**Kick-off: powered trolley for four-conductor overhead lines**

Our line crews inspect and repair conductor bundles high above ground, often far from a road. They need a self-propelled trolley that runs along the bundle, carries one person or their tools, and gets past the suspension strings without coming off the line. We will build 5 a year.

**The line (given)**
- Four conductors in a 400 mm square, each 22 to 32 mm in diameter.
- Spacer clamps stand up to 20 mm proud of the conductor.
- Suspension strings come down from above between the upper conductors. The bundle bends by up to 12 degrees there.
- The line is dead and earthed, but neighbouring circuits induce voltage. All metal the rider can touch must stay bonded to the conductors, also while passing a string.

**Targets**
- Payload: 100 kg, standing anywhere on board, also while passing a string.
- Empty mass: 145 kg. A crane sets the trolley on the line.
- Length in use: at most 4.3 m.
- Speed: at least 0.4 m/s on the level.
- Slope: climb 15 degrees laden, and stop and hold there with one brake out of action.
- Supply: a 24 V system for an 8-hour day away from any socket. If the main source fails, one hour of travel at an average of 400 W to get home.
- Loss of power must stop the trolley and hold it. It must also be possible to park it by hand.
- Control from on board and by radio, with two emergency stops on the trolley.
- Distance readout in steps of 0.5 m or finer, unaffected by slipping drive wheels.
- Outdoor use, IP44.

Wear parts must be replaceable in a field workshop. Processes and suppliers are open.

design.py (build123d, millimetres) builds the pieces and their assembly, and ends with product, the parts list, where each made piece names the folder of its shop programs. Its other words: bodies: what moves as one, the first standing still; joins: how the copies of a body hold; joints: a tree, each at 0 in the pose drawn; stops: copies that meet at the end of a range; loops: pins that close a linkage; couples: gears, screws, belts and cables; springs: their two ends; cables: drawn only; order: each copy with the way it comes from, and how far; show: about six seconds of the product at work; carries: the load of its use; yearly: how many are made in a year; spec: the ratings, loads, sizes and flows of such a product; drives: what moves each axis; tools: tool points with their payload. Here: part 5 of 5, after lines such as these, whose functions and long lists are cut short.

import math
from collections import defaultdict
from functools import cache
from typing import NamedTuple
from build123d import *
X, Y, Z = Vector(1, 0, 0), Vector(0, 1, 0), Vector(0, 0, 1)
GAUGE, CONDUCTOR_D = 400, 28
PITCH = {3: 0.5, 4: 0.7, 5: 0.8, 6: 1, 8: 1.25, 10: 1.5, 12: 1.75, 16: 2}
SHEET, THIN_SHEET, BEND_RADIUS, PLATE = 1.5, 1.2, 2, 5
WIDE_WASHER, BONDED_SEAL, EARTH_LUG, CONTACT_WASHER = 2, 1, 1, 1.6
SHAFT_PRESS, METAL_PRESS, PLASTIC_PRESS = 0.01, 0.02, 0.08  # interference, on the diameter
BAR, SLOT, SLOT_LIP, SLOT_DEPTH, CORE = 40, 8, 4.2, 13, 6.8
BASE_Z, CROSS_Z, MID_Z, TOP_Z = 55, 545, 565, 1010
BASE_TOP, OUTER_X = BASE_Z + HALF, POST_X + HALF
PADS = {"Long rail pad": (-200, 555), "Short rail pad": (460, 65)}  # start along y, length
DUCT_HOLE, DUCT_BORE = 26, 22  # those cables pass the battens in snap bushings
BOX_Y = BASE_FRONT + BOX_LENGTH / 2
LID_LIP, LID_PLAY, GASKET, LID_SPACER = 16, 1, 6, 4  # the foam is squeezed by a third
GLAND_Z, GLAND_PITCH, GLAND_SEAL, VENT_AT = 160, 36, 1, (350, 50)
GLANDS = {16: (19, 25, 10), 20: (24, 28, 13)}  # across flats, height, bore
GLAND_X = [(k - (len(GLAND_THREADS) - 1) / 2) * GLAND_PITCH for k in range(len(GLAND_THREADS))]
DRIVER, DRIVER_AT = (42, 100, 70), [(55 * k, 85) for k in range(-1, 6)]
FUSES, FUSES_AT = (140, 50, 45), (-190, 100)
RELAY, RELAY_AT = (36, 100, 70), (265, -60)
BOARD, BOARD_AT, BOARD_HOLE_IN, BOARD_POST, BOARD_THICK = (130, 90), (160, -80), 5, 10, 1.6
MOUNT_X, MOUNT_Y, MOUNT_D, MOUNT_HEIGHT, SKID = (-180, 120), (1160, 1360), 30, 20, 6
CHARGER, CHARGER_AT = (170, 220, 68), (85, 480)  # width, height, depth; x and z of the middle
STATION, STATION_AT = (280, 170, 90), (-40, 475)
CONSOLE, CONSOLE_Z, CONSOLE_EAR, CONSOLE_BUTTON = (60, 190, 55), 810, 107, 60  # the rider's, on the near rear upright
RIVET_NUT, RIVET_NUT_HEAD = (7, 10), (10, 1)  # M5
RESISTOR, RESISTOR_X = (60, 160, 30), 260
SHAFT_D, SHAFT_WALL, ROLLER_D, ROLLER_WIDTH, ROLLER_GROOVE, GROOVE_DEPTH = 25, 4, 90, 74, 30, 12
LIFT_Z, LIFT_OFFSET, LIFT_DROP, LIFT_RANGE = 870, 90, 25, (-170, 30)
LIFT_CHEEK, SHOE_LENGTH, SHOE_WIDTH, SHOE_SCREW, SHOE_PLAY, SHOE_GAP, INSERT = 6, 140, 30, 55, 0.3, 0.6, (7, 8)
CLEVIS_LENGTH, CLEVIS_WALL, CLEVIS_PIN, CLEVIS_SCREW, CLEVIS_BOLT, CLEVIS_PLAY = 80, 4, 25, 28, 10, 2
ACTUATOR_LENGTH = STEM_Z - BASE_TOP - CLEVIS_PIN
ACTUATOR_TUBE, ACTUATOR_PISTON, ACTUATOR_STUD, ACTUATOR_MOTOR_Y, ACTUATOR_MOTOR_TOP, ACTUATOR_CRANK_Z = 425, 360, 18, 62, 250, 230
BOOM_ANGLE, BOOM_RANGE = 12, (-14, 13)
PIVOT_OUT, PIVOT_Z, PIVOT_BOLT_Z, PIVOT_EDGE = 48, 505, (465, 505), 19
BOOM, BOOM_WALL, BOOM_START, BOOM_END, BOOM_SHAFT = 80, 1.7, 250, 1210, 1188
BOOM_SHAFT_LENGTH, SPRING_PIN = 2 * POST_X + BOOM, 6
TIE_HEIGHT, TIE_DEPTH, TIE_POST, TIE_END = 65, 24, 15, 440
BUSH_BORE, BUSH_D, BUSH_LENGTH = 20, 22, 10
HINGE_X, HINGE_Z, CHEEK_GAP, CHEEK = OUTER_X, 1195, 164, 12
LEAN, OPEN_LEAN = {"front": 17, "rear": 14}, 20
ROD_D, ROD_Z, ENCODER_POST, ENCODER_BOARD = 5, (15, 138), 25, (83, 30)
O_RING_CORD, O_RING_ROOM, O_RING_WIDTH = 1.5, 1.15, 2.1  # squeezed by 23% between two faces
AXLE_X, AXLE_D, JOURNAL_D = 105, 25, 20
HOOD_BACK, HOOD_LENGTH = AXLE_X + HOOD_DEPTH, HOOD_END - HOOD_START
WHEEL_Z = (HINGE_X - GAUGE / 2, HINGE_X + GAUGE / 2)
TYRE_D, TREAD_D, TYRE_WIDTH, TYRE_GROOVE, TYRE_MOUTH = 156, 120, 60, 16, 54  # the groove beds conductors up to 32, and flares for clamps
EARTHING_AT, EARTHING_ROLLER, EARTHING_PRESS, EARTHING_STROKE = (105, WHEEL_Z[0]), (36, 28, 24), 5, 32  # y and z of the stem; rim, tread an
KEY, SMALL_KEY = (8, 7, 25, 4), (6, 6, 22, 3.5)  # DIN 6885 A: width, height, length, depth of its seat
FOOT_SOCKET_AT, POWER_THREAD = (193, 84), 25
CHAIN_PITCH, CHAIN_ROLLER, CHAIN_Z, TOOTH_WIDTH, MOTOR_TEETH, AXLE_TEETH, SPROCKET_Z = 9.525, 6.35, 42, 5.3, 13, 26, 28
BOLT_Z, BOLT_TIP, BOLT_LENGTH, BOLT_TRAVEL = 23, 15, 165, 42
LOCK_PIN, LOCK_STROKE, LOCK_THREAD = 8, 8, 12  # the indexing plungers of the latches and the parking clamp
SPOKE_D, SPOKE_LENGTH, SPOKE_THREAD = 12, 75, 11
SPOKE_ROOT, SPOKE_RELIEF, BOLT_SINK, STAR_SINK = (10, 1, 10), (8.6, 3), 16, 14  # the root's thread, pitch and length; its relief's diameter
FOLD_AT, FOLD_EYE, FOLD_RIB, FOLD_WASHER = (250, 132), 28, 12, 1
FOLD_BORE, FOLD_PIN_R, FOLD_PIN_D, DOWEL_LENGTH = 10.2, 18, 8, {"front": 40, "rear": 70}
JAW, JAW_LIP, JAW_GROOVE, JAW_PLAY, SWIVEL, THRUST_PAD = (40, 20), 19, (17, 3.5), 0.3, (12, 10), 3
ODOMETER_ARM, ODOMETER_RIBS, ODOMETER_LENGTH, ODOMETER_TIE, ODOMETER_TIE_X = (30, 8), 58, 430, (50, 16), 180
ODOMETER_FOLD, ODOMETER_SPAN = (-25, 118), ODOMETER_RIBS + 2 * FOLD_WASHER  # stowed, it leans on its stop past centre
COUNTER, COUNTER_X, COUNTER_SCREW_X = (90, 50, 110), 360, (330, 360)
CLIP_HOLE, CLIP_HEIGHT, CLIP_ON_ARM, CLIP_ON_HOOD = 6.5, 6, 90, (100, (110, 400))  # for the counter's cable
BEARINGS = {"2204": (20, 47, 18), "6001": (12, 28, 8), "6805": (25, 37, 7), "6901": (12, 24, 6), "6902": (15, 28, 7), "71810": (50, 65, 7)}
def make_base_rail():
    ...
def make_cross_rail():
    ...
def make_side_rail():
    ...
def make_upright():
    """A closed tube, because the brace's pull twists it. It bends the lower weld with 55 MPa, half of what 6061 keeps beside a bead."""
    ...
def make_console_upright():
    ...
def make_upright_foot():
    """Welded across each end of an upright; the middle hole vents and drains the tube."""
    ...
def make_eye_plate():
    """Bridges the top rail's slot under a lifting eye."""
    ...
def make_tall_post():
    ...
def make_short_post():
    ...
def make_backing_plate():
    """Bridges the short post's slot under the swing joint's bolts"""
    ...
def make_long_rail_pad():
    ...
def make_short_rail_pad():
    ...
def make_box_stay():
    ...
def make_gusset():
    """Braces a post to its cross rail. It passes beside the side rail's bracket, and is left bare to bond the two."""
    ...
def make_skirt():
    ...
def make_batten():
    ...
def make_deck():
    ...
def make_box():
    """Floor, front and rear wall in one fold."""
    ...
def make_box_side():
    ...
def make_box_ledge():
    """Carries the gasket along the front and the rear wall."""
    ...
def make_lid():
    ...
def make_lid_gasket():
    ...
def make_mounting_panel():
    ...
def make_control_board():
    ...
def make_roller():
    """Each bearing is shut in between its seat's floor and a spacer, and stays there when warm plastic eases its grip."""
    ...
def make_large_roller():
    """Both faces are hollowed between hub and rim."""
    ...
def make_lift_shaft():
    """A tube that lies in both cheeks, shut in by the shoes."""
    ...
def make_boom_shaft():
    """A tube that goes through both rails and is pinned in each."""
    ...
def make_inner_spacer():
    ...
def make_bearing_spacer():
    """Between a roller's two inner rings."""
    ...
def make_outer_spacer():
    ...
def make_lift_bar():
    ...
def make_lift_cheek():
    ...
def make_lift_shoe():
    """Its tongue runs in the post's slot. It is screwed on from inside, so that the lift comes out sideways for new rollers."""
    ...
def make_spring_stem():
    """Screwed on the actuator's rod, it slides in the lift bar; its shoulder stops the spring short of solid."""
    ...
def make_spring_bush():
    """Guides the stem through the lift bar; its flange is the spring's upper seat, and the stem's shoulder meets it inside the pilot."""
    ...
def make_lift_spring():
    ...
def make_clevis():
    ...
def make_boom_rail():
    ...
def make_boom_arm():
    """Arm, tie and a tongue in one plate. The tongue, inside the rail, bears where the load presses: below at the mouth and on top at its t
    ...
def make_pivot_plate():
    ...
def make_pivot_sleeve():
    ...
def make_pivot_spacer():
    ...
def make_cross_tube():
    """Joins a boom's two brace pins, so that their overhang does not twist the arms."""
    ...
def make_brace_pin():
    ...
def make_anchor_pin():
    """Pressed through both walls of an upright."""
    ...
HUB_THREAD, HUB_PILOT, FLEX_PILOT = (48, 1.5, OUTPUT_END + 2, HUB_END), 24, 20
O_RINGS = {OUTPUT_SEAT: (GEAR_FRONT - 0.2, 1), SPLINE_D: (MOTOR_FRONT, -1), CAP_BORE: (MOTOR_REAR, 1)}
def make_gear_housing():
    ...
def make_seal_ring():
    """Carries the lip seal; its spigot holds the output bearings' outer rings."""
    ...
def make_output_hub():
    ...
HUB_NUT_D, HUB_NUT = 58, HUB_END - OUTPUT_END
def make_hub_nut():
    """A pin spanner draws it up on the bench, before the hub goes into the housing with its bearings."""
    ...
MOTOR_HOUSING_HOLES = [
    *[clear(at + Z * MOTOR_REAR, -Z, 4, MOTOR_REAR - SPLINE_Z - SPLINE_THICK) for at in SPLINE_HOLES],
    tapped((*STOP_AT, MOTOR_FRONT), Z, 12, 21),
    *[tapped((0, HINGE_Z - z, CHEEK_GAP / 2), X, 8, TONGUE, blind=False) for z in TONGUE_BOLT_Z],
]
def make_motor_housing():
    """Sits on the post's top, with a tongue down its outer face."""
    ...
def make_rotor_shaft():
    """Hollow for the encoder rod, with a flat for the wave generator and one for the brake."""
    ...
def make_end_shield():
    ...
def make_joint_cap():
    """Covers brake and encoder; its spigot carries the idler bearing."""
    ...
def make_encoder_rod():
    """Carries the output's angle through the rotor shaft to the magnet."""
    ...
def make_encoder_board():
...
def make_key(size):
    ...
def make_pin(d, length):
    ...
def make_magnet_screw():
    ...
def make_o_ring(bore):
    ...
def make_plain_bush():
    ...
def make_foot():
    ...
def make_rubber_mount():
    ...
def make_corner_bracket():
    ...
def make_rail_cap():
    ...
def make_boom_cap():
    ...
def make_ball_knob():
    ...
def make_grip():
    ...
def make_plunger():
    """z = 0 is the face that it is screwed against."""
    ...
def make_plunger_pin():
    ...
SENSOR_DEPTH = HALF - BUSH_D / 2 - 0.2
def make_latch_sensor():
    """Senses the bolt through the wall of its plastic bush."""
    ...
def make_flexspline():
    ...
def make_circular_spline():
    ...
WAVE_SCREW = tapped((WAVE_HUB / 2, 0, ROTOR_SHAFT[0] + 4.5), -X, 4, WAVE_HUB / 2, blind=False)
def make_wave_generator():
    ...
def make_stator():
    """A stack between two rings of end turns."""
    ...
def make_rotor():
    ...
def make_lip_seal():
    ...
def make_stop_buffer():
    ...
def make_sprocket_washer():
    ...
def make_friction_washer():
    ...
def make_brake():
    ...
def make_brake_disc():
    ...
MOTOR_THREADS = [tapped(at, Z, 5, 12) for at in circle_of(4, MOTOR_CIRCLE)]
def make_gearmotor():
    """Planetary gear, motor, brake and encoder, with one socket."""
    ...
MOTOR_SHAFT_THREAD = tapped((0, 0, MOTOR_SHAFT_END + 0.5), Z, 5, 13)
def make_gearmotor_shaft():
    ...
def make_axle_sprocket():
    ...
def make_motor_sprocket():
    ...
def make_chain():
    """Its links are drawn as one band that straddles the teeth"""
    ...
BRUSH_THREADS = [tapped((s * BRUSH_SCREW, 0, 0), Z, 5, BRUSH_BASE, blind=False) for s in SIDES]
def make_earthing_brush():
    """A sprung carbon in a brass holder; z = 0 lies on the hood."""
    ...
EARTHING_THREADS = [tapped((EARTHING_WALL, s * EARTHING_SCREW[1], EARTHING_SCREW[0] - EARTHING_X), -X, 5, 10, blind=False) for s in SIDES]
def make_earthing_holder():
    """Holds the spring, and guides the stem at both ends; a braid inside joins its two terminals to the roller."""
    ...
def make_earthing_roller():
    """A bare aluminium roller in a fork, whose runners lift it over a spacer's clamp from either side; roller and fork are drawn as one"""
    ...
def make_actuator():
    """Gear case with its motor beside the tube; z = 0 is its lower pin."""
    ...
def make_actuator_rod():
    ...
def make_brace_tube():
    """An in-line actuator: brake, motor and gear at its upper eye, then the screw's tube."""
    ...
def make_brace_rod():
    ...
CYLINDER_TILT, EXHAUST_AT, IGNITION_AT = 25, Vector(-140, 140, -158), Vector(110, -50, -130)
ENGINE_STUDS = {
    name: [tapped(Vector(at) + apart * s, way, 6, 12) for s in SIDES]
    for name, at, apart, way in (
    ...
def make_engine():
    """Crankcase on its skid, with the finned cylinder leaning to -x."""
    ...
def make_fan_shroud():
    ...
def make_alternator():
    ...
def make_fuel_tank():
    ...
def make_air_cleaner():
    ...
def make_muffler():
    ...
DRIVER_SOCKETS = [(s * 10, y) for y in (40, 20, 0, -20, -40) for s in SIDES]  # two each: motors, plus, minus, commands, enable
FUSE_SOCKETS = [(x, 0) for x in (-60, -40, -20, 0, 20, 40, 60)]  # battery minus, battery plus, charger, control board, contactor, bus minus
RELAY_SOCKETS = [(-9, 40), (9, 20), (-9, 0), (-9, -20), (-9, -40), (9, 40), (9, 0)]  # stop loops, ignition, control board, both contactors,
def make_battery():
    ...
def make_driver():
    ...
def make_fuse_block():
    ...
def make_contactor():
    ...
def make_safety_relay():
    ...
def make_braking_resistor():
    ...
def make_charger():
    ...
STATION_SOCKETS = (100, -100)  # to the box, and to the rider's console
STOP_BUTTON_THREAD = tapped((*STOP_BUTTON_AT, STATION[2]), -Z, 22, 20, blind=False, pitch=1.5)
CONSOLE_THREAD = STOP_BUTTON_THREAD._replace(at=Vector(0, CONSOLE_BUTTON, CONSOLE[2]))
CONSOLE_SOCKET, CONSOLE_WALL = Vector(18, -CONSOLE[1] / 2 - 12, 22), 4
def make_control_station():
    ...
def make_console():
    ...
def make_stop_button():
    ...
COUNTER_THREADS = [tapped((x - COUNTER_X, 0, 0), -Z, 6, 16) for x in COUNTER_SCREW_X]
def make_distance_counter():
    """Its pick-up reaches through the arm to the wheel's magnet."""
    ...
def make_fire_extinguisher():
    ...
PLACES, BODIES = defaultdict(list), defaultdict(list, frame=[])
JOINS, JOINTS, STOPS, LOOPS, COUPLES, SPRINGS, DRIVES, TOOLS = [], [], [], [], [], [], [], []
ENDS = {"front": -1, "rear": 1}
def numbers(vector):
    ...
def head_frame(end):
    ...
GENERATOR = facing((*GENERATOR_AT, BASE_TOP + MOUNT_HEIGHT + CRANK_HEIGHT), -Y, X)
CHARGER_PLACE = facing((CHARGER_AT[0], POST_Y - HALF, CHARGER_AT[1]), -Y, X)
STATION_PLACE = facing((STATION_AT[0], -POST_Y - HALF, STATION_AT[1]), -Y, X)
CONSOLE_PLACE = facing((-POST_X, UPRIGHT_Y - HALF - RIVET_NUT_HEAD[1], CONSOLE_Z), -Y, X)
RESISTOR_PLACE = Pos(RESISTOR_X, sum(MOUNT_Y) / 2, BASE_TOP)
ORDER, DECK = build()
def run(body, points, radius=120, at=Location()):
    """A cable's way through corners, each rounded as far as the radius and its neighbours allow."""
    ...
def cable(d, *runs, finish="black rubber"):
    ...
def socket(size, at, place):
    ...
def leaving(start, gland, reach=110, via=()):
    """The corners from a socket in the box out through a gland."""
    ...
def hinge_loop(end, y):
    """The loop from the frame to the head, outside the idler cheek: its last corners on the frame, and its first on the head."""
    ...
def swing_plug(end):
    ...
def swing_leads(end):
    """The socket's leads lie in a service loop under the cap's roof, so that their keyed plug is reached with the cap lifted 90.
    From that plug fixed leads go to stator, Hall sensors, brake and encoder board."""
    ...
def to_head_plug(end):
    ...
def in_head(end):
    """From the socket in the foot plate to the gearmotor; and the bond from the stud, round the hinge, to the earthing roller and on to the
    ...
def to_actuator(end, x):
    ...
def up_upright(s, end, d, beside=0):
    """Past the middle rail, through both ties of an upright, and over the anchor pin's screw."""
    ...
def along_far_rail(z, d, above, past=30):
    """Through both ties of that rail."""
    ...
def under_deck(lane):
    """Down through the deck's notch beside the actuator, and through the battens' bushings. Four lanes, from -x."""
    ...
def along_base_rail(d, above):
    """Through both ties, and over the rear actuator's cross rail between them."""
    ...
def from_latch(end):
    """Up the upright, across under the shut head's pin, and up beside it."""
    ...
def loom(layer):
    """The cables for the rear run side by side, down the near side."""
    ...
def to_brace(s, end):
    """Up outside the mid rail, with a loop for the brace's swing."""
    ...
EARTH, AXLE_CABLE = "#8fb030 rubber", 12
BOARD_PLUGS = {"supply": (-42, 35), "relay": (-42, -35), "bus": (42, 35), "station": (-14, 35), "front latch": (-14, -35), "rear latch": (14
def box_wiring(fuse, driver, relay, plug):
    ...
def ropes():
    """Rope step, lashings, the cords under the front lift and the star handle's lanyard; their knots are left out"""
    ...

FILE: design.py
def cables():
    fuse, relay = [socket(FUSES, FUSES_AT, p) for p in FUSE_SOCKETS], [socket(RELAY, RELAY_AT, p) for p in RELAY_SOCKETS]
    driver = [[socket(DRIVER, at, p) for p in DRIVER_SOCKETS] for at in DRIVER_AT]
    plug = {name: Vector(BOARD_AT[0] + x, BOX_Y + BOARD_AT[1] + y, BASE_TOP + THIN_SHEET + PLATE + BOARD_POST + BOARD_THICK) for name, (x, y) in BOARD_PLUGS.items()}
    charger_in, charger_out = ((CHARGER_PLACE * Pos(x, -CHARGER[1] / 2 - 12, CHARGER[2] / 2)).position for x in (20, -20))
    station, chained = ((STATION_PLACE * Pos(x, -STATION[1] / 2 - 12, STATION[2] / 2)).position for x in STATION_SOCKETS)
    dynamo, ignition, console = ((at * Pos(p)).position for at, p in ((GENERATOR, Vector(104, 0, -310)), (GENERATOR, IGNITION_AT), (CONSOLE_PLACE, CONSOLE_SOCKET)))
    resistor = (RESISTOR_PLACE * Pos(22, -RESISTOR[1] / 2, 12)).position
    fold, arm = head_frame("rear") * Pos(FOLD_AT[0], FOLD_AT[1], WHEEL_Z[1]), -ODOMETER_SPAN / 2 - ODOMETER_ARM[1]
    on_hood = [(HOOD_BACK + CLIP_HEIGHT, CLIP_ON_HOOD[0], z) for z in (20, CLIP_ON_HOOD[1][1] + 20)]
    braces = [
        (-1, "front", driver[0][0], 2, 62, []), (-1, "rear", driver[1][0], 3, 75, [*loom(-1), (-325, 400, 370)]),
        (1, "front", driver[0][1], 11, 85, [(150, -575, 350), (300, -600, 410)]), (1, "rear", driver[1][1], 10, 45, [*under_deck(3), (300, 400, 200)]),
    ]
    return [
        *box_wiring(fuse, driver, relay, plug),
        cable(9, run("frame", [dynamo, (charger_in.X, dynamo.Y, dynamo.Z), (charger_in.X, charger_in.Y, 170), charger_in])),
        cable(9, run("frame", [*leaving(fuse[2], 4, 90), *loom(0), (-200, 400, 290), (charger_out.X, charger_out.Y, 240), charger_out], 60)),
        cable(4, run("frame", [*leaving(relay[1], 8, 45), *under_deck(1), *along_base_rail(4, 6), (250, 1060, 150), (150, ignition.Y, ignition.Z), ignition], 60)),
        cable(7, run("frame", [*leaving(plug["station"], 5, 60), (GLAND_X[5], -590, 320), (station.X, station.Y, 330), station], 60)),
        cable(7, run("frame", [chained, (chained.X, chained.Y, 335), (-290, -585, 400), *loom(1), (-326, 290, 520), (-330, 310, 620), (console.X, console.Y, console.Z - 45), console], 60)),
        cable(4, run("frame", [(CONSOLE_SOCKET.X, CONSOLE_WALL - CONSOLE[1] / 2, CONSOLE_SOCKET.Z), (0, CONSOLE_BUTTON, 12), (0, CONSOLE_BUTTON, CONSOLE[2] - 18)], 15, CONSOLE_PLACE)),
        cable(6, run("frame", [*leaving(driver[2][0], 6, 62), (-80, -590, 310), *to_actuator("front", -70)])),
        cable(6, run("frame", [*leaving(driver[2][1], 7, 45), *under_deck(0), (-90, 700, 200), *to_actuator("rear", -90)], 60)),
        cable(7, run("frame", [*leaving(driver[-1][3], 9, 45), *under_deck(2), *along_base_rail(7, -4), (resistor.X, 1080, resistor.Z), resistor], 60)),
        *[cable(6, run("frame", [*leaving(start, gland, reach), *via, *to_brace(s, end)[0]], 60), to_brace(s, end)[1]) for s, end, start, gland, reach, via in braces],
        cable(9, run("frame", [*leaving(driver[3][0], 14, 105), (325, -550, 290), (325, -570, 460), (215, -575, 460), (215, -560, 320), (310, -470, 330), *up_upright(1, "front", 9, -7), (250, -480, 1080), *swing_plug("front")])),
        cable(AXLE_CABLE, run("frame", [*leaving(driver[4][0], 15), (305, -430, 290), (312, -370, 440), *up_upright(1, "front", AXLE_CABLE, 6), (300, -385, 1035), *hinge_loop("front", 125)[0]]), to_head_plug("front")),
        cable(AXLE_CABLE, run("frame", [*leaving(driver[5][0], 16), (322, -300, 290), (318, -60, 520), (305, -60, 880), (325, -10, TOP_Z + 6), *along_far_rail(TOP_Z, AXLE_CABLE, 6), (328, 420, 1035), (300, 680, 1010), *hinge_loop("rear", 125)[0]]),
              to_head_plug("rear")),
        cable(9, run("frame", [*leaving(driver[6][0], 17), (335, -400, 245), (335, 200, 440), *up_upright(1, "rear", 9), (285, 420, 1060), (240, 580, 1100), *swing_plug("rear")])),
        *[lead for end in ENDS for lead in swing_leads(end) + in_head(end)],
        cable(5, run("frame", [*leaving(plug["counter"], 13, 80), (190, -560, 300), (270, -500, 330), (290, -330, 470), (337, -260, MID_Z - 10), (337, -180, MID_Z - 10), (315, -140, 570), (315, -120, 640), (315, -120, 900), (325, -110, 1000),
                               *along_far_rail(TOP_Z, 5, -8), (337, 420, 1000), (305, 540, 992), (315, 700, 992), *hinge_loop("rear", 140)[0]]),
              run("rear head", [*hinge_loop("rear", 140)[1], *on_hood], 60, head_frame("rear")),
              run("odometer arm", [(70, 0, arm - CLIP_HEIGHT), (130, 0, arm - CLIP_HEIGHT), (200, 0, arm - 20), (COUNTER_X - COUNTER[0] / 2 - 10, 0, arm - 20)], at=fold)),
        cable(5, run("frame", [*leaving(plug["front latch"], 0, 52), (-336, -420, 400), (-336, -380, 500), *from_latch("front")])),
        cable(5, run("frame", [*leaving(plug["rear latch"], 1, 70), (-325, -570, 400), (-325, -545, 496), *loom(2), (-336, 200, 400), (-333, 345, 500), *from_latch("rear")], 60)),
        *ropes(),
    ]


CABLES = cables()


def copies(name, piece):
    return [at * piece for at in PLACES[name]]


def screws(name):
    return copies(name, make_screw(name))


if __name__ == "__main__":
    assembly = Compound(children=[
        *copies("Base rail", make_base_rail()),  # Base rail
        *copies("Cross rail", make_cross_rail()),  # Cross rail
        *copies("Tall post", make_tall_post()),  # Tall post
        *copies("Short post", make_short_post()),  # Short post
        *copies("Side rail", make_side_rail()),  # Side rail
        *copies("Slot nut", make_slot_nut()),  # Slot nut
        *copies("Foot", make_foot()),  # Foot
        *copies("Rail cap", make_rail_cap()),  # Rail cap
        *copies("Clevis", make_clevis()),  # Clevis
        *copies("Lift actuator", make_actuator()),  # Lift actuator
        *copies("Lift actuator rod", make_actuator_rod()),  # Lift actuator rod
        *copies("Shoulder screw", make_shoulder_screw()),  # Shoulder screw
        *copies("Lock nut M8", make_lock_nut(8)),  # Lock nut M8
        *copies("Batten", make_batten()),  # Batten
        *copies("Snap bushing", make_snap_bushing()),  # Snap bushing
        *copies("Clinch nut", make_clinch_nut()),  # Clinch nut
        *copies("Deck", make_deck()),  # Deck
        *copies("Fire extinguisher", make_fire_extinguisher()),  # Fire extinguisher
        *copies("Wide washer", make_wide_washer()),  # Wide washer
        *copies("Skirt", make_skirt()),  # Skirt
        *copies("Box", make_box()),  # Box
        *copies("Clinch stud", make_clinch_stud()),  # Clinch stud
        *copies("Box side", make_box_side()),  # Box side
        *copies("Box ledge", make_box_ledge()),  # Box ledge
        *copies("Mounting panel", make_mounting_panel()),  # Mounting panel
        *copies("Battery", make_battery()),  # Battery
        *copies("Fuse block", make_fuse_block()),  # Fuse block
        *copies("Safety relay", make_safety_relay()),  # Safety relay
        *copies("Contactor", make_contactor()),  # Contactor
        *copies("Boom driver", make_driver()),  # Boom driver
        *copies("Lift driver", make_driver()),  # Lift driver
        *copies("Servo driver", make_driver()),  # Servo driver
        *copies("Board post", make_board_post(BOARD_POST)),  # Board post
        *copies("Control board", make_control_board()),  # Control board
        *copies("Lock nut M5", make_lock_nut(5)),  # Lock nut M5
        *copies("Gland seal M16", make_gland_seal(16)),  # Gland seal M16
        *copies("Gland seal M20", make_gland_seal(20)),  # Gland seal M20
        *copies("Gland M16", make_gland(16)),  # Gland M16
        *copies("Gland M20", make_gland(20)),  # Gland M20
        *copies("Vent", make_vent()),  # Vent
        *copies("Gland nut M16", make_gland_nut(16)),  # Gland nut M16
        *copies("Gland nut M20", make_gland_nut(20)),  # Gland nut M20
        *copies("Bonded seal M8", make_bonded_seal(8)),  # Bonded seal M8
        *copies("Earth lug", make_earth_lug()),  # Earth lug
        *copies("Contact washer", make_contact_washer()),  # Contact washer
        *copies("Lid", make_lid()),  # Lid
        *copies("Lid gasket", make_lid_gasket()),  # Lid gasket
        *copies("Lid spacer", make_lid_spacer()),  # Lid spacer
        *copies("Bonded seal M5", make_bonded_seal(5)),  # Bonded seal M5
        *copies("Box stay", make_box_stay()),  # Box stay
        *copies("Upright", make_upright()),  # Upright
        *copies("Upright foot", make_upright_foot()),  # Upright foot
        *copies("Anchor pin", make_anchor_pin()),  # Anchor pin
        *copies("Console upright", make_console_upright()),  # Console upright
        *copies("Rivet nut", make_rivet_nut()),  # Rivet nut
        *copies("Eye plate", make_eye_plate()),  # Eye plate
        *copies("Eye nut", make_eye_nut()),  # Eye nut
        *copies("Corner bracket", make_corner_bracket()),  # Corner bracket
        *copies("Gusset", make_gusset()),  # Gusset
        *copies("Long rail pad", make_long_rail_pad()),  # Long rail pad
        *copies("Short rail pad", make_short_rail_pad()),  # Short rail pad
        *copies("Pivot plate", make_pivot_plate()),  # Pivot plate
        *copies("Rubber mount", make_rubber_mount()),  # Rubber mount
        *copies("Engine", make_engine()),  # Engine
        *copies("Fan shroud", make_fan_shroud()),  # Fan shroud
        *copies("Alternator", make_alternator()),  # Alternator
        *copies("Fuel tank", make_fuel_tank()),  # Fuel tank
        *copies("Air cleaner", make_air_cleaner()),  # Air cleaner
        *copies("Muffler", make_muffler()),  # Muffler
        *copies("Charger", make_charger()),  # Charger
        *copies("Control station", make_control_station()),  # Control station
        *copies("Console", make_console()),  # Console
        *copies("Stop button", make_stop_button()),  # Stop button
        *copies("Braking resistor", make_braking_resistor()),  # Braking resistor
        *copies("Spring stem", make_spring_stem()),  # Spring stem
        *copies("Lift spring", make_lift_spring()),  # Lift spring
        *copies("Lift shaft", make_lift_shaft()),  # Lift shaft
        *copies("Outer spacer", make_outer_spacer()),  # Outer spacer
        *copies("Roller", make_roller()),  # Roller
        *copies("Bearing spacer", make_bearing_spacer()),  # Bearing spacer
        *copies("Inner spacer", make_inner_spacer()),  # Inner spacer
        *copies("Lift bar", make_lift_bar()),  # Lift bar
        *copies("Spring bush", make_spring_bush()),  # Spring bush
        *copies("Lift cheek", make_lift_cheek()),  # Lift cheek
        *copies("Lift shoe", make_lift_shoe()),  # Lift shoe
        *copies("Insert", make_insert()),  # Insert
        *copies("Boom rail", make_boom_rail()),  # Boom rail
        *copies("Boom arm", make_boom_arm()),  # Boom arm
        *copies("Plain bush", make_plain_bush()),  # Plain bush
        *copies("Brace pin", make_brace_pin()),  # Brace pin
        *copies("Tie post", make_tie_post()),  # Tie post
        *copies("Boom cap", make_boom_cap()),  # Boom cap
        *copies("Pivot sleeve", make_pivot_sleeve()),  # Pivot sleeve
        *copies("Pivot spacer", make_pivot_spacer()),  # Pivot spacer
        *copies("Boom shaft", make_boom_shaft()),  # Boom shaft
        *copies("Large roller", make_large_roller()),  # Large roller
        *copies("Cross tube", make_cross_tube()),  # Cross tube
        *copies("Spring pin", make_spring_pin()),  # Spring pin
        *copies("Brace tube", make_brace_tube()),  # Brace tube
        *copies("Brace rod", make_brace_rod()),  # Brace rod
        *copies("Motor housing", make_motor_housing()),  # Motor housing
        *copies("Swing stator", make_stator()),  # Swing stator
        *copies("Rotor shaft", make_rotor_shaft()),  # Rotor shaft
        *copies("Swing rotor", make_rotor()),  # Swing rotor
        *copies("Wave generator", make_wave_generator()),  # Wave generator
        *copies("End shield", make_end_shield()),  # End shield
        *copies("Lead bush", make_lead_bush()),  # Lead bush
        *copies("O-ring 88", make_o_ring(88)),  # O-ring 88
        *copies("Gear housing", make_gear_housing()),  # Gear housing
        *copies("Output hub", make_output_hub()),  # Output hub

        *copies("Hub nut", make_hub_nut()),  # Hub nut
        *copies("O-ring 65", make_o_ring(65)),  # O-ring 65
        *copies("Seal ring", make_seal_ring()),  # Seal ring
        *copies("Lip seal", make_lip_seal()),  # Lip seal
        *copies("Flexspline", make_flexspline()),  # Flexspline
        *copies("Encoder rod", make_encoder_rod()),  # Encoder rod
        *copies("Circular spline", make_circular_spline()),  # Circular spline
        *copies("O-ring 85", make_o_ring(85)),  # O-ring 85
        *copies("Swing brake", make_brake()),  # Swing brake
        *copies("Swing brake disc", make_brake_disc()),  # Swing brake disc
        *copies("Lead plug", make_lead_plug()),  # Lead plug
        *copies("Magnet", make_pin(6, 3)),  # Magnet
        *copies("Long board post", make_board_post(ENCODER_POST)),  # Long board post
        *copies("Encoder board", make_encoder_board()),  # Encoder board
        *copies("Joint cap", make_joint_cap()),  # Joint cap
        *copies("Bonded seal M4", make_bonded_seal(4)),  # Bonded seal M4
        *copies("Panel socket", make_panel_socket()),  # Panel socket
        *copies("Cable plug", make_cable_plug()),  # Cable plug
        *copies("Blanking plug", make_blanking_plug()),  # Blanking plug
        *copies("Stop pin", make_stop_pin()),  # Stop pin
        *copies("Stop buffer", make_stop_buffer()),  # Stop buffer
        *copies("Drive cheek", make_drive_cheek()),  # Drive cheek
        *copies("Idler cheek", make_idler_cheek()),  # Idler cheek
        *copies("Backing plate", make_backing_plate()),  # Backing plate
        *copies("Foot plate", make_foot_plate()),  # Foot plate
        *copies("Power socket", make_power_socket()),  # Power socket
        *copies("Power plug", make_power_plug()),  # Power plug
        *copies("Gearmotor", make_gearmotor()),  # Gearmotor
        *copies("Gearmotor shaft", make_gearmotor_shaft()),  # Gearmotor shaft
        *copies("Axle", make_axle()),  # Axle
        *copies("Wheel spacer", make_wheel_spacer()),  # Wheel spacer
        *copies("Key", make_key(KEY)),  # Key
        *copies("Wheel", make_wheel()),  # Wheel
        *copies("Tyre", make_tyre()),  # Tyre
        *copies("Foot sleeve", make_foot_sleeve()),  # Foot sleeve
        *copies("Tip sleeve", make_tip_sleeve()),  # Tip sleeve
        *copies("End washer", make_end_washer()),  # End washer
        *copies("Small key", make_key(SMALL_KEY)),  # Small key
        *copies("Motor sprocket", make_motor_sprocket()),  # Motor sprocket
        *copies("Sprocket washer", make_sprocket_washer()),  # Sprocket washer
        *copies("Axle sprocket", make_axle_sprocket()),  # Axle sprocket
        *copies("Chain", make_chain()),  # Chain
        *copies("Front chain case", make_chain_case()),  # Front chain case
        *copies("Tip plate", make_tip_plate()),  # Tip plate
        *copies("Head pin", make_head_pin()),  # Head pin
        *copies("Front hood", make_front_hood()),  # Front hood
        *copies("Earthing brush", make_earthing_brush()),  # Earthing brush
        *copies("Earthing holder", make_earthing_holder()),  # Earthing holder
        *copies("Earthing roller", make_earthing_roller()),  # Earthing roller
        *copies("Lock plate", make_lock_plate()),  # Lock plate
        *copies("Short dowel", make_pin(FOLD_PIN_D + SHAFT_PRESS, DOWEL_LENGTH["front"])),  # Short dowel
        *copies("Friction washer", make_friction_washer()),  # Friction washer
        *copies("Clamp arm", make_clamp_arm()),  # Clamp arm
        *copies("Plunger", make_plunger()),  # Plunger
        *copies("Plunger pin", make_plunger_pin()),  # Plunger pin
        *copies("Clamp body", make_clamp_body()),  # Clamp body
        *copies("Clamp jaw", make_clamp_jaw()),  # Clamp jaw
        *copies("Thrust pad", make_thrust_pad()),  # Thrust pad
        *copies("Clamp spindle", make_clamp_spindle()),  # Clamp spindle
        *copies("Spoke", make_spoke()),  # Spoke
        *copies("Ball knob", make_ball_knob()),  # Ball knob
        *copies("Fold rib", make_fold_rib()),  # Fold rib
        *copies("Lock nut M10", make_lock_nut(10)),  # Lock nut M10
        *copies("Latch fork", make_latch_fork()),  # Latch fork
        *copies("Latch bolt", make_latch_bolt()),  # Latch bolt
        *copies("Grip", make_grip()),  # Grip
        *copies("Latch sensor", make_latch_sensor()),  # Latch sensor
        *copies("Rear chain case", make_chain_case()),  # Rear chain case
        *copies("Rear hood", make_rear_hood()),  # Rear hood
        *copies("Cable clip", make_cable_clip()),  # Cable clip
        *copies("Dowel", make_pin(FOLD_PIN_D + SHAFT_PRESS, DOWEL_LENGTH["rear"])),  # Dowel
        *copies("Rib spacer", make_rib_spacer()),  # Rib spacer
        *copies("Odometer arm", make_odometer_arm()),  # Odometer arm
        *copies("Distance counter", make_distance_counter()),  # Distance counter
        *copies("Odometer tie", make_odometer_tie()),  # Odometer tie
        *copies("Measuring wheel", make_measuring_wheel()),  # Measuring wheel
        *copies("Magnet screw", make_magnet_screw()),  # Magnet screw
        *copies("Wheel pin", make_wheel_pin()),  # Wheel pin
        *copies("Short cable tie", make_short_cable_tie()),  # Short cable tie
        *copies("Cable tie", make_cable_tie()),  # Cable tie
        *copies("Bearing 2204 inner ring", self_aligning(False)),  # Bearing 2204 inner ring
        *copies("Bearing 2204 outer ring", self_aligning(True)),  # Bearing 2204 outer ring
        *copies("Bearing 6001 inner ring", make_inner_ring("6001")),  # Bearing 6001 inner ring
        *copies("Bearing 6001 outer ring", make_outer_ring("6001")),  # Bearing 6001 outer ring
        *copies("Bearing 6805 inner ring", make_inner_ring("6805")),  # Bearing 6805 inner ring
        *copies("Bearing 6805 outer ring", make_outer_ring("6805")),  # Bearing 6805 outer ring
        *copies("Bearing 6901 inner ring", make_inner_ring("6901")),  # Bearing 6901 inner ring
        *copies("Bearing 6901 outer ring", make_outer_ring("6901")),  # Bearing 6901 outer ring
        *copies("Bearing 6902 inner ring", make_inner_ring("6902")),  # Bearing 6902 inner ring
        *copies("Bearing 6902 outer ring", make_outer_ring("6902")),  # Bearing 6902 outer ring
        *copies("Bearing 71810 inner ring", make_inner_ring("71810")),  # Bearing 71810 inner ring
        *copies("Bearing 71810 outer ring", make_outer_ring("71810")),  # Bearing 71810 outer ring
        *screws("Button screw M3x6 with nylon locking patch"),  # Button screw M3x6 with nylon locking patch
        *screws("Button screw M5x8 with nylon locking patch"),  # Button screw M5x8 with nylon locking patch
        *screws("Button screw M5x12 with nylon locking patch"),  # Button screw M5x12 with nylon locking patch
        *screws("Button screw M5x25 with nylon locking patch"),  # Button screw M5x25 with nylon locking patch
        *screws("Button screw M6x12 with nylon locking patch"),  # Button screw M6x12 with nylon locking patch
        *screws("Button screw M6x16 with nylon locking patch"),  # Button screw M6x16 with nylon locking patch
        *screws("Button screw M6x20 with nylon locking patch"),  # Button screw M6x20 with nylon locking patch
        *screws("Button screw M8x12 with nylon locking patch"),  # Button screw M8x12 with nylon locking patch
        *screws("Button screw M8x16 with nylon locking patch"),  # Button screw M8x16 with nylon locking patch
        *screws("Button screw M8x25"),  # Button screw M8x25
        *screws("Button screw M8x25 with nylon locking patch"),  # Button screw M8x25 with nylon locking patch
        *screws("Button screw M8x60"),  # Button screw M8x60
        *screws("Button screw M8x60 with nylon locking patch"),  # Button screw M8x60 with nylon locking patch
        *screws("Button screw M8x70"),  # Button screw M8x70
        *screws("Button screw M10x55"),  # Button screw M10x55
        *screws("Button screw M10x90"),  # Button screw M10x90
        *screws("Cap screw M3x25 with nylon locking patch"),  # Cap screw M3x25 with nylon locking patch
        *screws("Cap screw M4x45 with nylon locking patch"),  # Cap screw M4x45 with nylon locking patch
        *screws("Cap screw M4x70 with nylon locking patch"),  # Cap screw M4x70 with nylon locking patch
        *screws("Cap screw M5x16 with nylon locking patch"),  # Cap screw M5x16 with nylon locking patch
        *screws("Cap screw M6x12 with nylon locking patch"),  # Cap screw M6x12 with nylon locking patch
        *screws("Cap screw M6x16 with nylon locking patch"),  # Cap screw M6x16 with nylon locking patch
        *screws("Cap screw M6x25 with nylon locking patch"),  # Cap screw M6x25 with nylon locking patch
        *screws("Cap screw M6x30 with nylon locking patch"),  # Cap screw M6x30 with nylon locking patch
        *screws("Cap screw M6x55 with nylon locking patch"),  # Cap screw M6x55 with nylon locking patch
        *screws("Cap screw M8x50"),  # Cap screw M8x50
        *screws("Cap screw M8x50 with nylon locking patch"),  # Cap screw M8x50 with nylon locking patch
        *screws("Cap screw M8x65 with nylon locking patch"),  # Cap screw M8x65 with nylon locking patch
        *screws("Set screw M4x6 with nylon locking patch"),  # Set screw M4x6 with nylon locking patch
        *screws("Set screw M4x12"),  # Set screw M4x12
        *screws("Sunk screw M4x12 with nylon locking patch"),  # Sunk screw M4x12 with nylon locking patch
        *screws("Sunk screw M5x16 with nylon locking patch"),  # Sunk screw M5x16 with nylon locking patch
    ])

PROFILE, MILLED, FOLDED, STAINLESS, ACETAL = "aluminium 6063-T6", "aluminium 6061-T6", "aluminium 5052-H32", "stainless steel 303", "acetal (POM)"


def made(material, finish, *names, folder=None):
    return {name: {"folder": folder or name.lower().replace(" ", "_"), "material": material, "finish": finish} for name in names}


def bought(what, finish, material, grams=None, threads=()):
    return {"bought": what, "finish": finish, "material": material, **({"grams": grams} if grams else {}), **({"threads": list(threads)} if threads else {})}


def thread(d, start, end, male=False, pitch=None):
    return {"male": male, "d": d, "pitch": pitch or PITCH[d], "from": numbers(Vector(start)), "to": numbers(Vector(end))}


def threads_of(holes):
    return [thread(h.d, h.at, h.at + h.way * h.depth, pitch=h.pitch) for h in holes]


GENSET = "petrol generator 28 V 1.2 kW, permanent magnet, with spark arrester, low-oil stop and an ignition that runs only while its 24 V input is fed"
STRAIN_WAVE = "strain wave gear, component set size 25, 100:1"
SWING_MOTOR = "frameless brushless motor 60 x 20, 24 V 100 W, 0.8 N m, with Hall sensors"
SWING_BRAKE = "spring-applied brake 24 V 8 W, 1.3 N m, with hand release"
GEARMOTOR = "brushless servo gearmotor 24 V 200 W, planetary 22:1, 13 N m at its shaft and 38 N m peak, with encoder and spring-applied brake of 1.3 N m with hand release"
ACTUATOR = "linear actuator 24 V 60 W, 1500 N, 200 stroke, self-locking screw, with potentiometer, end switches and hand crank"
BRACE = "in-line linear actuator 24 V 150 W, 6000 N push and pull, 15 kN holding, 7 mm/s, self-locking screw with safety nut, spring-applied brake, Hall counter, end switches and hand crank"
PLUNGER = f"indexing plunger M16x1.5 with spring and pull knob, hardened pin {LOCK_PIN}, stroke {LOCK_STROKE}, with locking patch"
CONNECTOR = "keyed hybrid connector M16, IP67, 3 x 20 A and 14 signal poles"
POWER_CONNECTOR = "keyed hybrid connector M25, IP67, 3 x 45 A and 14 signal poles"
EARTHING_UNIT = f"running earth: aluminium roller {EARTHING_ROLLER[0]} between acetal-faced runners, on a sprung stem in two plain guides, 30 N, stroke {EARTHING_STROKE}, with 16 mm2 braid and terminals"
ENABLED = "two-channel safe torque off and brake outputs that are fed from the enable plug alone"
HIGH_TENSILE = ("Cap screw M4x70", "Cap screw M6x16", "Cap screw M6x25")  # class 12.9, zinc flake: they pass the swing's torque by friction
STEEL, ALLOY, BLACK, DARK = "stainless steel", "aluminium", "black plastic", "#3a3b3e paint"

PIECES = {
    **made(PROFILE, ALLOY, "Base rail", "Cross rail", "Side rail", "Tall post", "Short post", "Lift bar", "Boom rail", "Cross tube", "Clevis", "Box ledge", "Inner spacer", "Bearing spacer", "Outer spacer", "Wheel spacer"),
    **made(FOLDED, ALLOY, "Skirt", "Batten", "Box", "Box side", "Lid", "Front hood", "Rear hood", "Box stay", "Gusset", "Pivot plate", "Backing plate", "Eye plate", "Lift cheek", "Mounting panel"),
    **made(MILLED, ALLOY, "Upright", "Console upright", "Upright foot", "Boom arm", "Gear housing", "Seal ring", "Motor housing", "End shield", "Joint cap", "Drive cheek", "Idler cheek", "Foot plate", "Tip plate",
           "Wheel", "Foot sleeve", "Tip sleeve", "Latch fork", "Fold rib", "Rib spacer", "Lock plate", "Clamp arm", "Clamp jaw", "Odometer arm", "Odometer tie"),
    **made("aluminium 7075-T6", ALLOY, "Lift shaft", "Boom shaft", "Spring stem", "Brace pin", "Anchor pin", "Pivot sleeve", "Head pin", "Stop pin", "Spoke", "Clamp body"),
    **made(STAINLESS, STEEL, "Output hub", "Hub nut", "Rotor shaft", "Encoder rod", "End washer", "Latch bolt", "Clamp spindle", "Wheel pin"),
    **made("alloy steel 42CrMo4", "zinc steel", "Axle"),
    **made("spring steel", "black paint", "Lift spring"),
    **made("PA6", "white plastic", "Roller", "Large roller"),  # cast nylon, as for stringing sheaves
    **made(ACETAL, BLACK, "Lift shoe", "Spring bush", "Pivot spacer", "Measuring wheel"),
    **made("brass C360", "brass", "Thrust pad"),
    **made("TPU", "#2a9fdc plastic", *PADS),
    **made("plywood", "#8a6f58 paint", "Deck"),
    **made("foam", "black rubber", "Lid gasket"),  # closed-cell EPDM
    **made("rubber", "#2e2926 rubber", "Tyre"),  # antistatic polyurethane rubber (AU) of 92 Shore A
    **made("PA12", "#9a9a9c plastic", "Front chain case", folder="chain_case"),
    **made("PA12", "#35302e plastic", "Rear chain case", folder="chain_case"),
    **made("FR4", "green plastic", "Control board", "Encoder board"),
    **{name: bought("{} M{}x{}".format(*screw_sizes(name)), STEEL, "stainless steel 304") for name in PLACES if " screw M" in name},
    **{name + LOCKED: bought("{} M{}x{}".format(*screw_sizes(name)), "zinc steel", "alloy steel 42CrMo4") for name in HIGH_TENSILE},
    **{f"Bearing {number} {side} ring": {"bought": f"BEARING {number}"} for number in ("6901", "6902") for side in ("inner", "outer")},
    **{f"Bearing {number} {side} ring": bought("BEARING {}-2RS, sealed, {} x {} x {}".format(number, *BEARINGS[number]), "steel", "bearing steel 100Cr6") for number in ("6001", "6805") for side in ("inner", "outer")},
    **{f"Bearing 71810 {side} ring": bought("angular contact ball bearing 71810, 50 x 65 x 7", "steel", "bearing steel 100Cr6", 25) for side in ("inner", "outer")},
    **{f"Bearing 2204 {side} ring": bought("self-aligning ball bearing 2204, sealed, 20 x 47 x 18", "steel", "bearing steel 100Cr6", grams) for side, grams in (("inner", 55), ("outer", 85))},
    **{f"Lock nut M{d}": bought(f"ISO7040 M{d}", STEEL, "stainless steel 304") for d in LOCK_NUTS},
    **{f"Bonded seal M{d}": bought(f"bonded seal for M{d}: steel ring {outer} x {BONDED_SEAL} with NBR lip", STEEL, "stainless steel 304", round(outer**2 / 250, 1)) for d, outer in BONDED_SEALS.items()},
    **{f"O-ring {bore}": {"bought": f"ORING {bore}x{O_RING_CORD}"} for bore in O_RINGS},
    **{name: {**bought(f"cable tie 4.8 x {length}, weatherproof", BLACK, "PA6", 1.5), "flexible": True} for name, length in (("Cable tie", 300), ("Short cable tie", 200))},
    "Cable clip": bought("push-in clip with barbed peg, for 5 mm cable", BLACK, "PA6", 1),
    "Insert": {"bought": f"INSERT M6x{INSERT[1]}"},
    "Shoulder screw": bought(f"shoulder screw ISO 7379 {CLEVIS_BOLT} x {BAR}, M8", STEEL, "stainless steel 304", 38, [thread(8, Z * -BAR, Z * (-BAR - 13), True)]),
    "Spring pin": bought(f"spring pin ISO 8752 {SPRING_PIN} x {BOOM}", STEEL, "stainless spring steel 301", 11),
    "Eye nut": bought("lifting eye nut DIN 582 M8, 140 kg", "zinc steel", "mild steel S235", 50, [thread(8, (0, 0, 0), Z * 8.5)]),
    "Earth lug": bought("serrated cable lug M8, 16 mm2, tinned", "steel", "copper", 8),
    "Contact washer": bought(f"toothed contact washer NF E 25-511 8.2 x 22 x {CONTACT_WASHER}", STEEL, "stainless spring steel 301", 4),
    "Earthing holder": bought(EARTHING_UNIT, "#4a4a4c paint", MILLED, 76, threads_of(EARTHING_THREADS)),
    "Earthing roller": bought(EARTHING_UNIT, ALLOY, MILLED, 110),
    "Power socket": bought(f"panel socket of a {POWER_CONNECTOR}, with its leads", "chrome", "brass C360", 45,
                           [thread(POWER_THREAD, (0, 0, 0), Z * -POWER_SOCKET_THREAD, True, 1.5), thread(POWER_THREAD, Z * SOCKET_END, Z * SOCKET_FLANGE, True, 1)]),
    "Power plug": bought(f"cable plug of a {POWER_CONNECTOR}", BLACK, "PA6", 60, [thread(POWER_THREAD, Z * (SOCKET_FLANGE + 1), Z * SOCKET_END, pitch=1)]),
    "Snap bushing": bought(f"snap bushing for a {DUCT_HOLE} hole, bore {DUCT_BORE}", BLACK, "PA6", 2),
    "Earthing brush": bought("earthing brush 8 x 8 in a sprung holder, with terminal", "brass", "brass C360", 70, threads_of(BRUSH_THREADS)),
    "Panel socket": bought(f"panel socket of a {CONNECTOR}, with leads 170 long", "chrome", "brass C360", 15, [thread(16, (0, 0, 0), Z * -SOCKET_THREAD, True, 1.5), thread(16, Z * SOCKET_END, Z * SOCKET_FLANGE, True, 0.75)]),
    "Cable plug": bought(f"cable plug of a {CONNECTOR}", BLACK, "PA6", 20, [thread(16, Z * (SOCKET_FLANGE + 1), Z * SOCKET_END, pitch=0.75)]),
    "Lead plug": bought("keyed plug and socket, 16 poles, 12 A", "white plastic", "PA6", 3),
    "Blanking plug": bought("blanking plug M16x1.5", BLACK, "PA6", 2, [thread(16, (0, 0, 0), Z * -SOCKET_THREAD, True, 1.5)]),
    "Vent": bought("pressure-equalising membrane plug M16x1.5, IP67", BLACK, "PA6", 3, [thread(16, (0, 0, 0), Z * -8, True, 1.5)]),
    "Clinch nut": {"bought": "CLINCH M5"},
    "Rivet nut": bought("blind rivet nut M5, flat head", ALLOY, FOLDED, 0.8, [thread(5, Z * RIVET_NUT_HEAD[1], Z * -RIVET_NUT[1])]),
    "Clinch stud": {"bought": "STUD M5x16"},
    "Lid spacer": bought(f"spacer sleeve 5.3 x 8 x {LID_SPACER}", ALLOY, MILLED, 0.3),
    "Gland M16": {"bought": "GLAND M16", "finish": BLACK},
    "Gland M20": bought("cable gland M20x1.5 for 7 to 13 mm, IP68", BLACK, "PA6", 10, [thread(20, (0, 0, 0), Z * -8, True, 1.5)]),
    **{f"Gland seal M{d}": bought(f"flat sealing washer {d} x {d + 5} x {GLAND_SEAL}", "black rubber", "rubber EPDM", 0.2) for d in GLANDS},
    "Wide washer": bought("wide washer ISO 7093 8.4 x 24 x 2", STEEL, "stainless steel 304", 6),
    "Tie post": bought(f"spacer sleeve 6.4 x 12 x {TIE_POST}", ALLOY, MILLED, 3),
    **{name: bought(f"hardened dowel pin ISO 8734 {FOLD_PIN_D} m6 x {DOWEL_LENGTH[end]}", STEEL, "stainless steel 420", 0.4 * DOWEL_LENGTH[end]) for name, end in (("Short dowel", "front"), ("Dowel", "rear"))},
    "Magnet": {"bought": "MAGNET 6x3"},
    "Magnet screw": bought("sensor target: magnet in a set screw M4 x 8", STEEL, "stainless steel 304", 1, [thread(4, (0, 0, 0), (0, 0, -8), True)]),
    "Lead bush": bought("insulating bush 6 x 7 x 7", "white plastic", "PA6", 0.1),
    **{f"Gland nut M{d}": bought(f"gland lock nut M{d}x1.5", BLACK, "PA6", 2, [thread(d, (0, 0, 0), (0, 0, 3), pitch=1.5)]) for d in GLANDS},
    "Slot nut": bought("slot nut M8 for 8 mm slots, with spring ball and ridges that cut through anodising", STEEL, "stainless steel 304", 11, [thread(8, Z * -SLOT_NUT[0], Z * -SLOT_NUT[1])]),
    "Corner bracket": bought("die-cast corner bracket 80 x 80 for 40 profile", ALLOY, "aluminium A380", 130),
    "Foot": bought("rubber-faced machine foot 40 x 35, M8", "black rubber", "PA6", 60, [thread(8, (0, 0, 0), (0, 0, -10), True)]),
    "Rubber mount": bought("vibration mount 30 x 20, M8 stud and M8 thread, steel ends", "black rubber", "mild steel S235", 45, [thread(8, (0, 0, 0), (0, 0, -10), True), thread(8, Z * MOUNT_HEIGHT, Z * (MOUNT_HEIGHT - 12))]),
    "Rail cap": bought("end cap with ribbed peg for 40 x 40 profile", "#2b2b2e plastic", "PA6-GF30", 7),
    "Boom cap": bought("end cap with ribbed pegs for 80 x 80 profile", "#2b2b2e plastic", "PA6-GF30", 35),
    "Plain bush": bought(f"self-lubricating plain bush {BUSH_BORE} x {BUSH_D} x {BUSH_LENGTH}, 80 MPa", "grey plastic", "PA6-GF30", 1),
    "Board post": bought("hexagon spacer M3 x 10, male and female", "brass", "brass C360", 2, [thread(3, (0, 0, 0), (0, 0, -4.5), True), thread(3, Z * BOARD_POST, Z * (BOARD_POST - 6))]),
    "Long board post": bought("hexagon spacer M3 x 25, male and female", "brass", "brass C360", 5, [thread(3, (0, 0, 0), (0, 0, -4.5), True), thread(3, Z * ENCODER_POST, Z * (ENCODER_POST - 6))]),
    "Key": bought("parallel key DIN 6885 A 8 x 7 x 25", STEEL, "stainless steel 304", 10),
    "Small key": bought("parallel key DIN 6885 A 6 x 6 x 22", STEEL, "stainless steel 304", 6),
    "Sprocket washer": bought("wide washer 5.3 x 20 x 1.5", STEEL, "stainless steel 304", 3),
    "Friction washer": bought("friction washer 10.5 x 26 x 1", "#6b4a2e plastic", "phenolic laminate", 1),
    "Ball knob": bought("ball knob DIN 319 32 M8", BLACK, "bakelite", 22, [thread(8, (0, 0, 0), (0, 0, 14))]),
    "Grip": bought("taper knob 22 x 60 M8", "#7a4a3c plastic", "bakelite", 25, [thread(8, (0, 0, 0), (0, 0, 14))]),
    "Plunger": bought(PLUNGER, STEEL, "stainless steel 304", 30, [thread(16, (0, 0, 0), Z * -LOCK_THREAD, True, 1.5)]),
    "Plunger pin": bought(PLUNGER, BLACK, "stainless steel 420", 25),
    "Latch sensor": bought("inductive sensor M8x1, 3 mm range, 24 V 0.3 W, with plug", STEEL, "stainless steel 304", 15, [thread(8, (0, 0, 0), Z * -SENSOR_DEPTH, True, 1)]),
    "Lip seal": bought("shaft seal 55 x 63 x 5", "black rubber", "rubber NBR", 6),
    "Stop buffer": bought("rubber sleeve 20 x 26 x 14", "black rubber", "rubber EPDM", 4),
    "Flexspline": bought(STRAIN_WAVE, "steel", "alloy steel 42CrMo4", 80),
    "Circular spline": bought(STRAIN_WAVE, "steel", "ductile iron", 190),
    "Wave generator": bought(STRAIN_WAVE, "steel", "bearing steel 100Cr6", 150, threads_of([WAVE_SCREW._replace(depth=6)])),
    "Swing stator": bought(SWING_MOTOR, "copper", "electrical steel M270-35A", 250),
    "Swing rotor": bought(SWING_MOTOR, "blackened steel", "mild steel S235", 110),
    "Swing brake": bought(SWING_BRAKE, "blackened steel", "mild steel S235", 200),
    "Swing brake disc": bought(SWING_BRAKE, "steel", "mild steel S235", 20),
    "Gearmotor": bought(GEARMOTOR, DARK, "aluminium A380", 2400, threads_of(MOTOR_THREADS)),
    "Gearmotor shaft": bought(GEARMOTOR, "steel", "alloy steel 42CrMo4", 100, threads_of([MOTOR_SHAFT_THREAD])),
    "Axle sprocket": bought(f"sprocket ISO 606 06B-1, {AXLE_TEETH} teeth, keyed", "steel", "steel C45", 270),
    "Motor sprocket": bought(f"sprocket ISO 606 06B-1, {MOTOR_TEETH} teeth, keyed", "steel", "steel C45", 100),
    "Chain": bought("roller chain ISO 606 06B-1, 44 links, 8.9 kN", "steel", "steel C45", 170),
    "Lift actuator": bought(ACTUATOR, "#8d8f92 paint", "aluminium A380", 2000),
    "Lift actuator rod": bought(ACTUATOR, STEEL, "stainless steel 304", 400, [thread(12, Z * ACTUATOR_LENGTH, Z * (ACTUATOR_LENGTH + ACTUATOR_STUD), True)]),
    "Brace tube": bought(BRACE, "#c4c5c6 paint", MILLED, 1700),
    "Brace rod": bought(BRACE, STEEL, "stainless steel 304", 430),
    "Engine": bought(GENSET, "#4a4a4c paint", "aluminium A380", 10500, threads_of(sum(ENGINE_STUDS.values(), []))),
    **{
        name: bought(GENSET, finish, material, grams, [thread(6, h.at, h.at + h.way * 10, True) for h in ENGINE_STUDS[name]])
        for name, finish, material, grams in (
            ("Fan shroud", "#b8202c paint", "steel DC01", 1100),
            ("Alternator", "black paint", "aluminium A380", 4500),
            ("Fuel tank", "black paint", "steel DC01", 2500),
            ("Air cleaner", "#26262a plastic", "PP", 400),
            ("Muffler", "#55575a paint", "steel DC01", 1000),
        )
    },
    "Charger": bought("charge regulator 28 V 20 A, IP67, with breaker", "#85808a paint", "aluminium A380", 1800),
    "Control station": bought("control station with 2.4 GHz receiver and its hand transmitter, travel lever and main switch, 24 V 3 W, IP65", "#33292c plastic", "PC", 1100, threads_of([STOP_BUTTON_THREAD])),
    "Console": bought("rider's console with hold-to-run travel lever and four buttons, 24 V 1 W, IP65", "#4a3430 plastic", "PC", 350, threads_of([CONSOLE_THREAD])),
    "Safety relay": bought("two-channel safety relay 24 V 2 W, with six enabling contacts of 6 A, cross-fault and contactor monitoring and a signal contact", "#e0c020 plastic", "PC", 230),
    "Braking resistor": bought("shunt regulator with braking resistor, 29 V 300 W, with thermal cut-out, IP65", ALLOY, MILLED, 500),
    "Stop button": bought("emergency stop button, 22 mm, two opening contacts", "#d8352a plastic", "PC", 60, [thread(22, (0, 0, 0), (0, 0, -18), True, 1.5)]),
    "Battery": bought("LiFePO4 battery 25.6 V 20 Ah, 60 A, with protection board and thermistor", BLACK, "ABS V0", 4600),
    "Fuse block": bought("fuse block 32 V with minus bar: 40 A for battery and motor bus, 25 A for the charger, 5 A for the brakes, 2 A for the controls", BLACK, "PBT-GF30 V0", 200),
    "Contactor": bought("DC contactor 24 V 80 A with mirror contact and precharge resistor, coil 4 W", "grey plastic", "PBT-GF30 V0", 300),
    "Servo driver": bought(f"brushless servo driver 24 V, 25 A lasting, 35 A peak, with input fuse, {ENABLED}, RS-485", "#2d4f8a paint", MILLED, 250),
    **{name: bought(f"two-channel DC motor driver 24 V, 2 x 10 A, with input fuse, {ENABLED}, RS-485", "#2d4f8a paint", MILLED, 250) for name in ("Lift driver", "Boom driver")},
    "Distance counter": bought("distance counter with Hall pick-up, 24 V 1 W, IP65", "#26262a plastic", "PC", 180, threads_of(COUNTER_THREADS)),
    "Fire extinguisher": bought("powder fire extinguisher 1 kg in its foot", "#d0202e paint", "steel DC01", 1900),
}

# Where made pieces screw into each other
PLANNED_THREADS = {
    "Motor housing": threads_of(MOTOR_HOUSING_HOLES[8:]),
    "Stop pin": [thread(12, Z * -STOP_RELIEF, Z * -STOP_THREAD, True)],
    "Spoke": [thread(8, Z * (SPOKE_LENGTH + 2.5), Z * (SPOKE_LENGTH + SPOKE_THREAD), True), thread(SPOKE_ROOT[0], Z * -SPOKE_RELIEF[1], Z * -SPOKE_ROOT[2], True, SPOKE_ROOT[1])],
    "Latch bolt": threads_of(BOLT_HOLES[:1]),
    "Clamp body": threads_of([CLAMP_THREAD]),
    "Clamp spindle": [thread(16, Z * SWIVEL[1], Z * (STAR_Z - 4), True), *threads_of(STAR_HOLES)],
    "Output hub": [thread(HUB_THREAD[0], Z * HUB_THREAD[3], Z * HUB_THREAD[2], True, HUB_THREAD[1])],
    "Hub nut": [thread(HUB_THREAD[0], (0, 0, 0), Z * HUB_NUT, pitch=HUB_THREAD[1])],
}

# With the heads shut on the upper conductors, the rollers of lifts and booms meet the lower ones from below
ROLLER_Z = HINGE_Z + AXLE_X - TREAD_D / 2 - GAUGE - CONDUCTOR_D - (ROLLER_D / 2 - GROOVE_DEPTH)
LIFT_CLAMPED, BOOM_BEARING = ROLLER_Z - LIFT_Z, round(math.degrees(math.asin((ROLLER_Z - PIVOT_Z) / BOOM_SHAFT)) - BOOM_ANGLE, 1)


def both(joint, value):
    return {f"{end} {joint}": value for end in ENDS}


product = {
    "name": "Line trolley robot for overhead conductor bundles",
    "yearly": 5,
    "pieces": {name: {**piece, "threads": PLANNED_THREADS[name]} if name in PLANNED_THREADS else piece for name, piece in PIECES.items()},
    "bodies": dict(BODIES),
    "joins": JOINS,
    "joints": JOINTS,
    "stops": STOPS,
    "loops": LOOPS,
    "couples": COUPLES,
    "springs": SPRINGS,
    "drives": DRIVES,
    "tools": TOOLS,
    # Rails:
    #   28 V from the generator, 1.2 kW, through the charge regulator (20 A, fused at 25 A) to the fuse block.
    #   25.6 V from the battery (fused at 40 A) to the fuse block; from there 2 A to the control board, by way of the station's main switch.
    #   Motor bus, 25.6 V 40 A, in 6 mm2 wire: plus through two contactors in series and minus from the fuse block, through the seven drivers in turn,
    #   and on to the shunt regulator, which turns the 190 W of a descent into heat outside the box.
    #   Enable line, 25.6 V (fused at 5 A), through the safety relay's contacts and the seven drivers in turn: both channels of their safe torque off,
    #   and the only supply of all brakes, 2.5 A. It has no connection to the motor bus.
    #   5 V 0.1 A on the control board, and from each swing driver to its encoder board.
    # Loads, and the cables that reach them:
    #   Swing motors (12 A peak), their brakes, Hall sensors and encoder boards: a servo driver each, by one hybrid cable with a 20 A plug at the joint.
    #   Axle motors (33 A peak in the winding, 25 A alone on a slope), their brakes and encoders: a servo driver each, by one hybrid cable of 3 x 4 mm2
    #   with a loop at the hinge and a 45 A plug at the head.
    #   Lift actuators (5 A peak), their potentiometers and end switches: the lift driver, by one cable each.
    #   Braces (8 A peak), their brakes, counters and end switches: a boom driver for each pair, which keeps them in step, by one cable each.
    #   Latch sensors and distance counter: inputs of the control board, by one cable each.
    #   Control station and rider's console: one cable after the other to the control board. The board commands the drivers over an RS-485 chain.
    #   Both stop buttons lie in both loops of the safety relay. It drops both contactors and opens the enable line, so that torque ends and all brakes close
    #   even while a descent feeds the motor bus. It also ends the feed of the engine's ignition, as a broken lead does.
    # Bond to the line, 16 mm2 all the way: a metal roller on each head, a lead round the hinge to a stud on the top rail, a strap from each to the stud on the
    #   middle rail, and one from there to the box's lug and the minus bar. Bare gussets, brackets and stays on cutting slot nuts join the other rails.
    #   A brush on each axle keeps what leaks through the tyres out of the bearings.
    "cables": CABLES,
    "order": ORDER,
    "carries": [{"on": [DECK], "newtons": 1000}],
    "show": [
        {"move": {**{f"{end} head": -90 - LEAN[end] for end in ENDS}, **both("lift", LIFT_RANGE[0] + 10), **both("boom", BOOM_RANGE[0]), **both("latch lock", LOCK_STROKE)}, "seconds": 3},
        {"move": {**both("latch", BOLT_TRAVEL), "odometer arm": ODOMETER_FOLD[1] - 5}, "seconds": 0.8},
        {"move": {**both("latch lock", 0), **both("lift", LIFT_CLAMPED), **both("boom", BOOM_BEARING)}, "seconds": 1.2},
        {"move": {**both("axle", 960), "measuring wheel": 1440}, "seconds": 2.4, "steady": True},
    ],
    "spec": {"grams": 145000, "volts": 24, "watts": 400, "run_hours": 1, "ip": 44, "use": "vehicle, outdoor"},
}
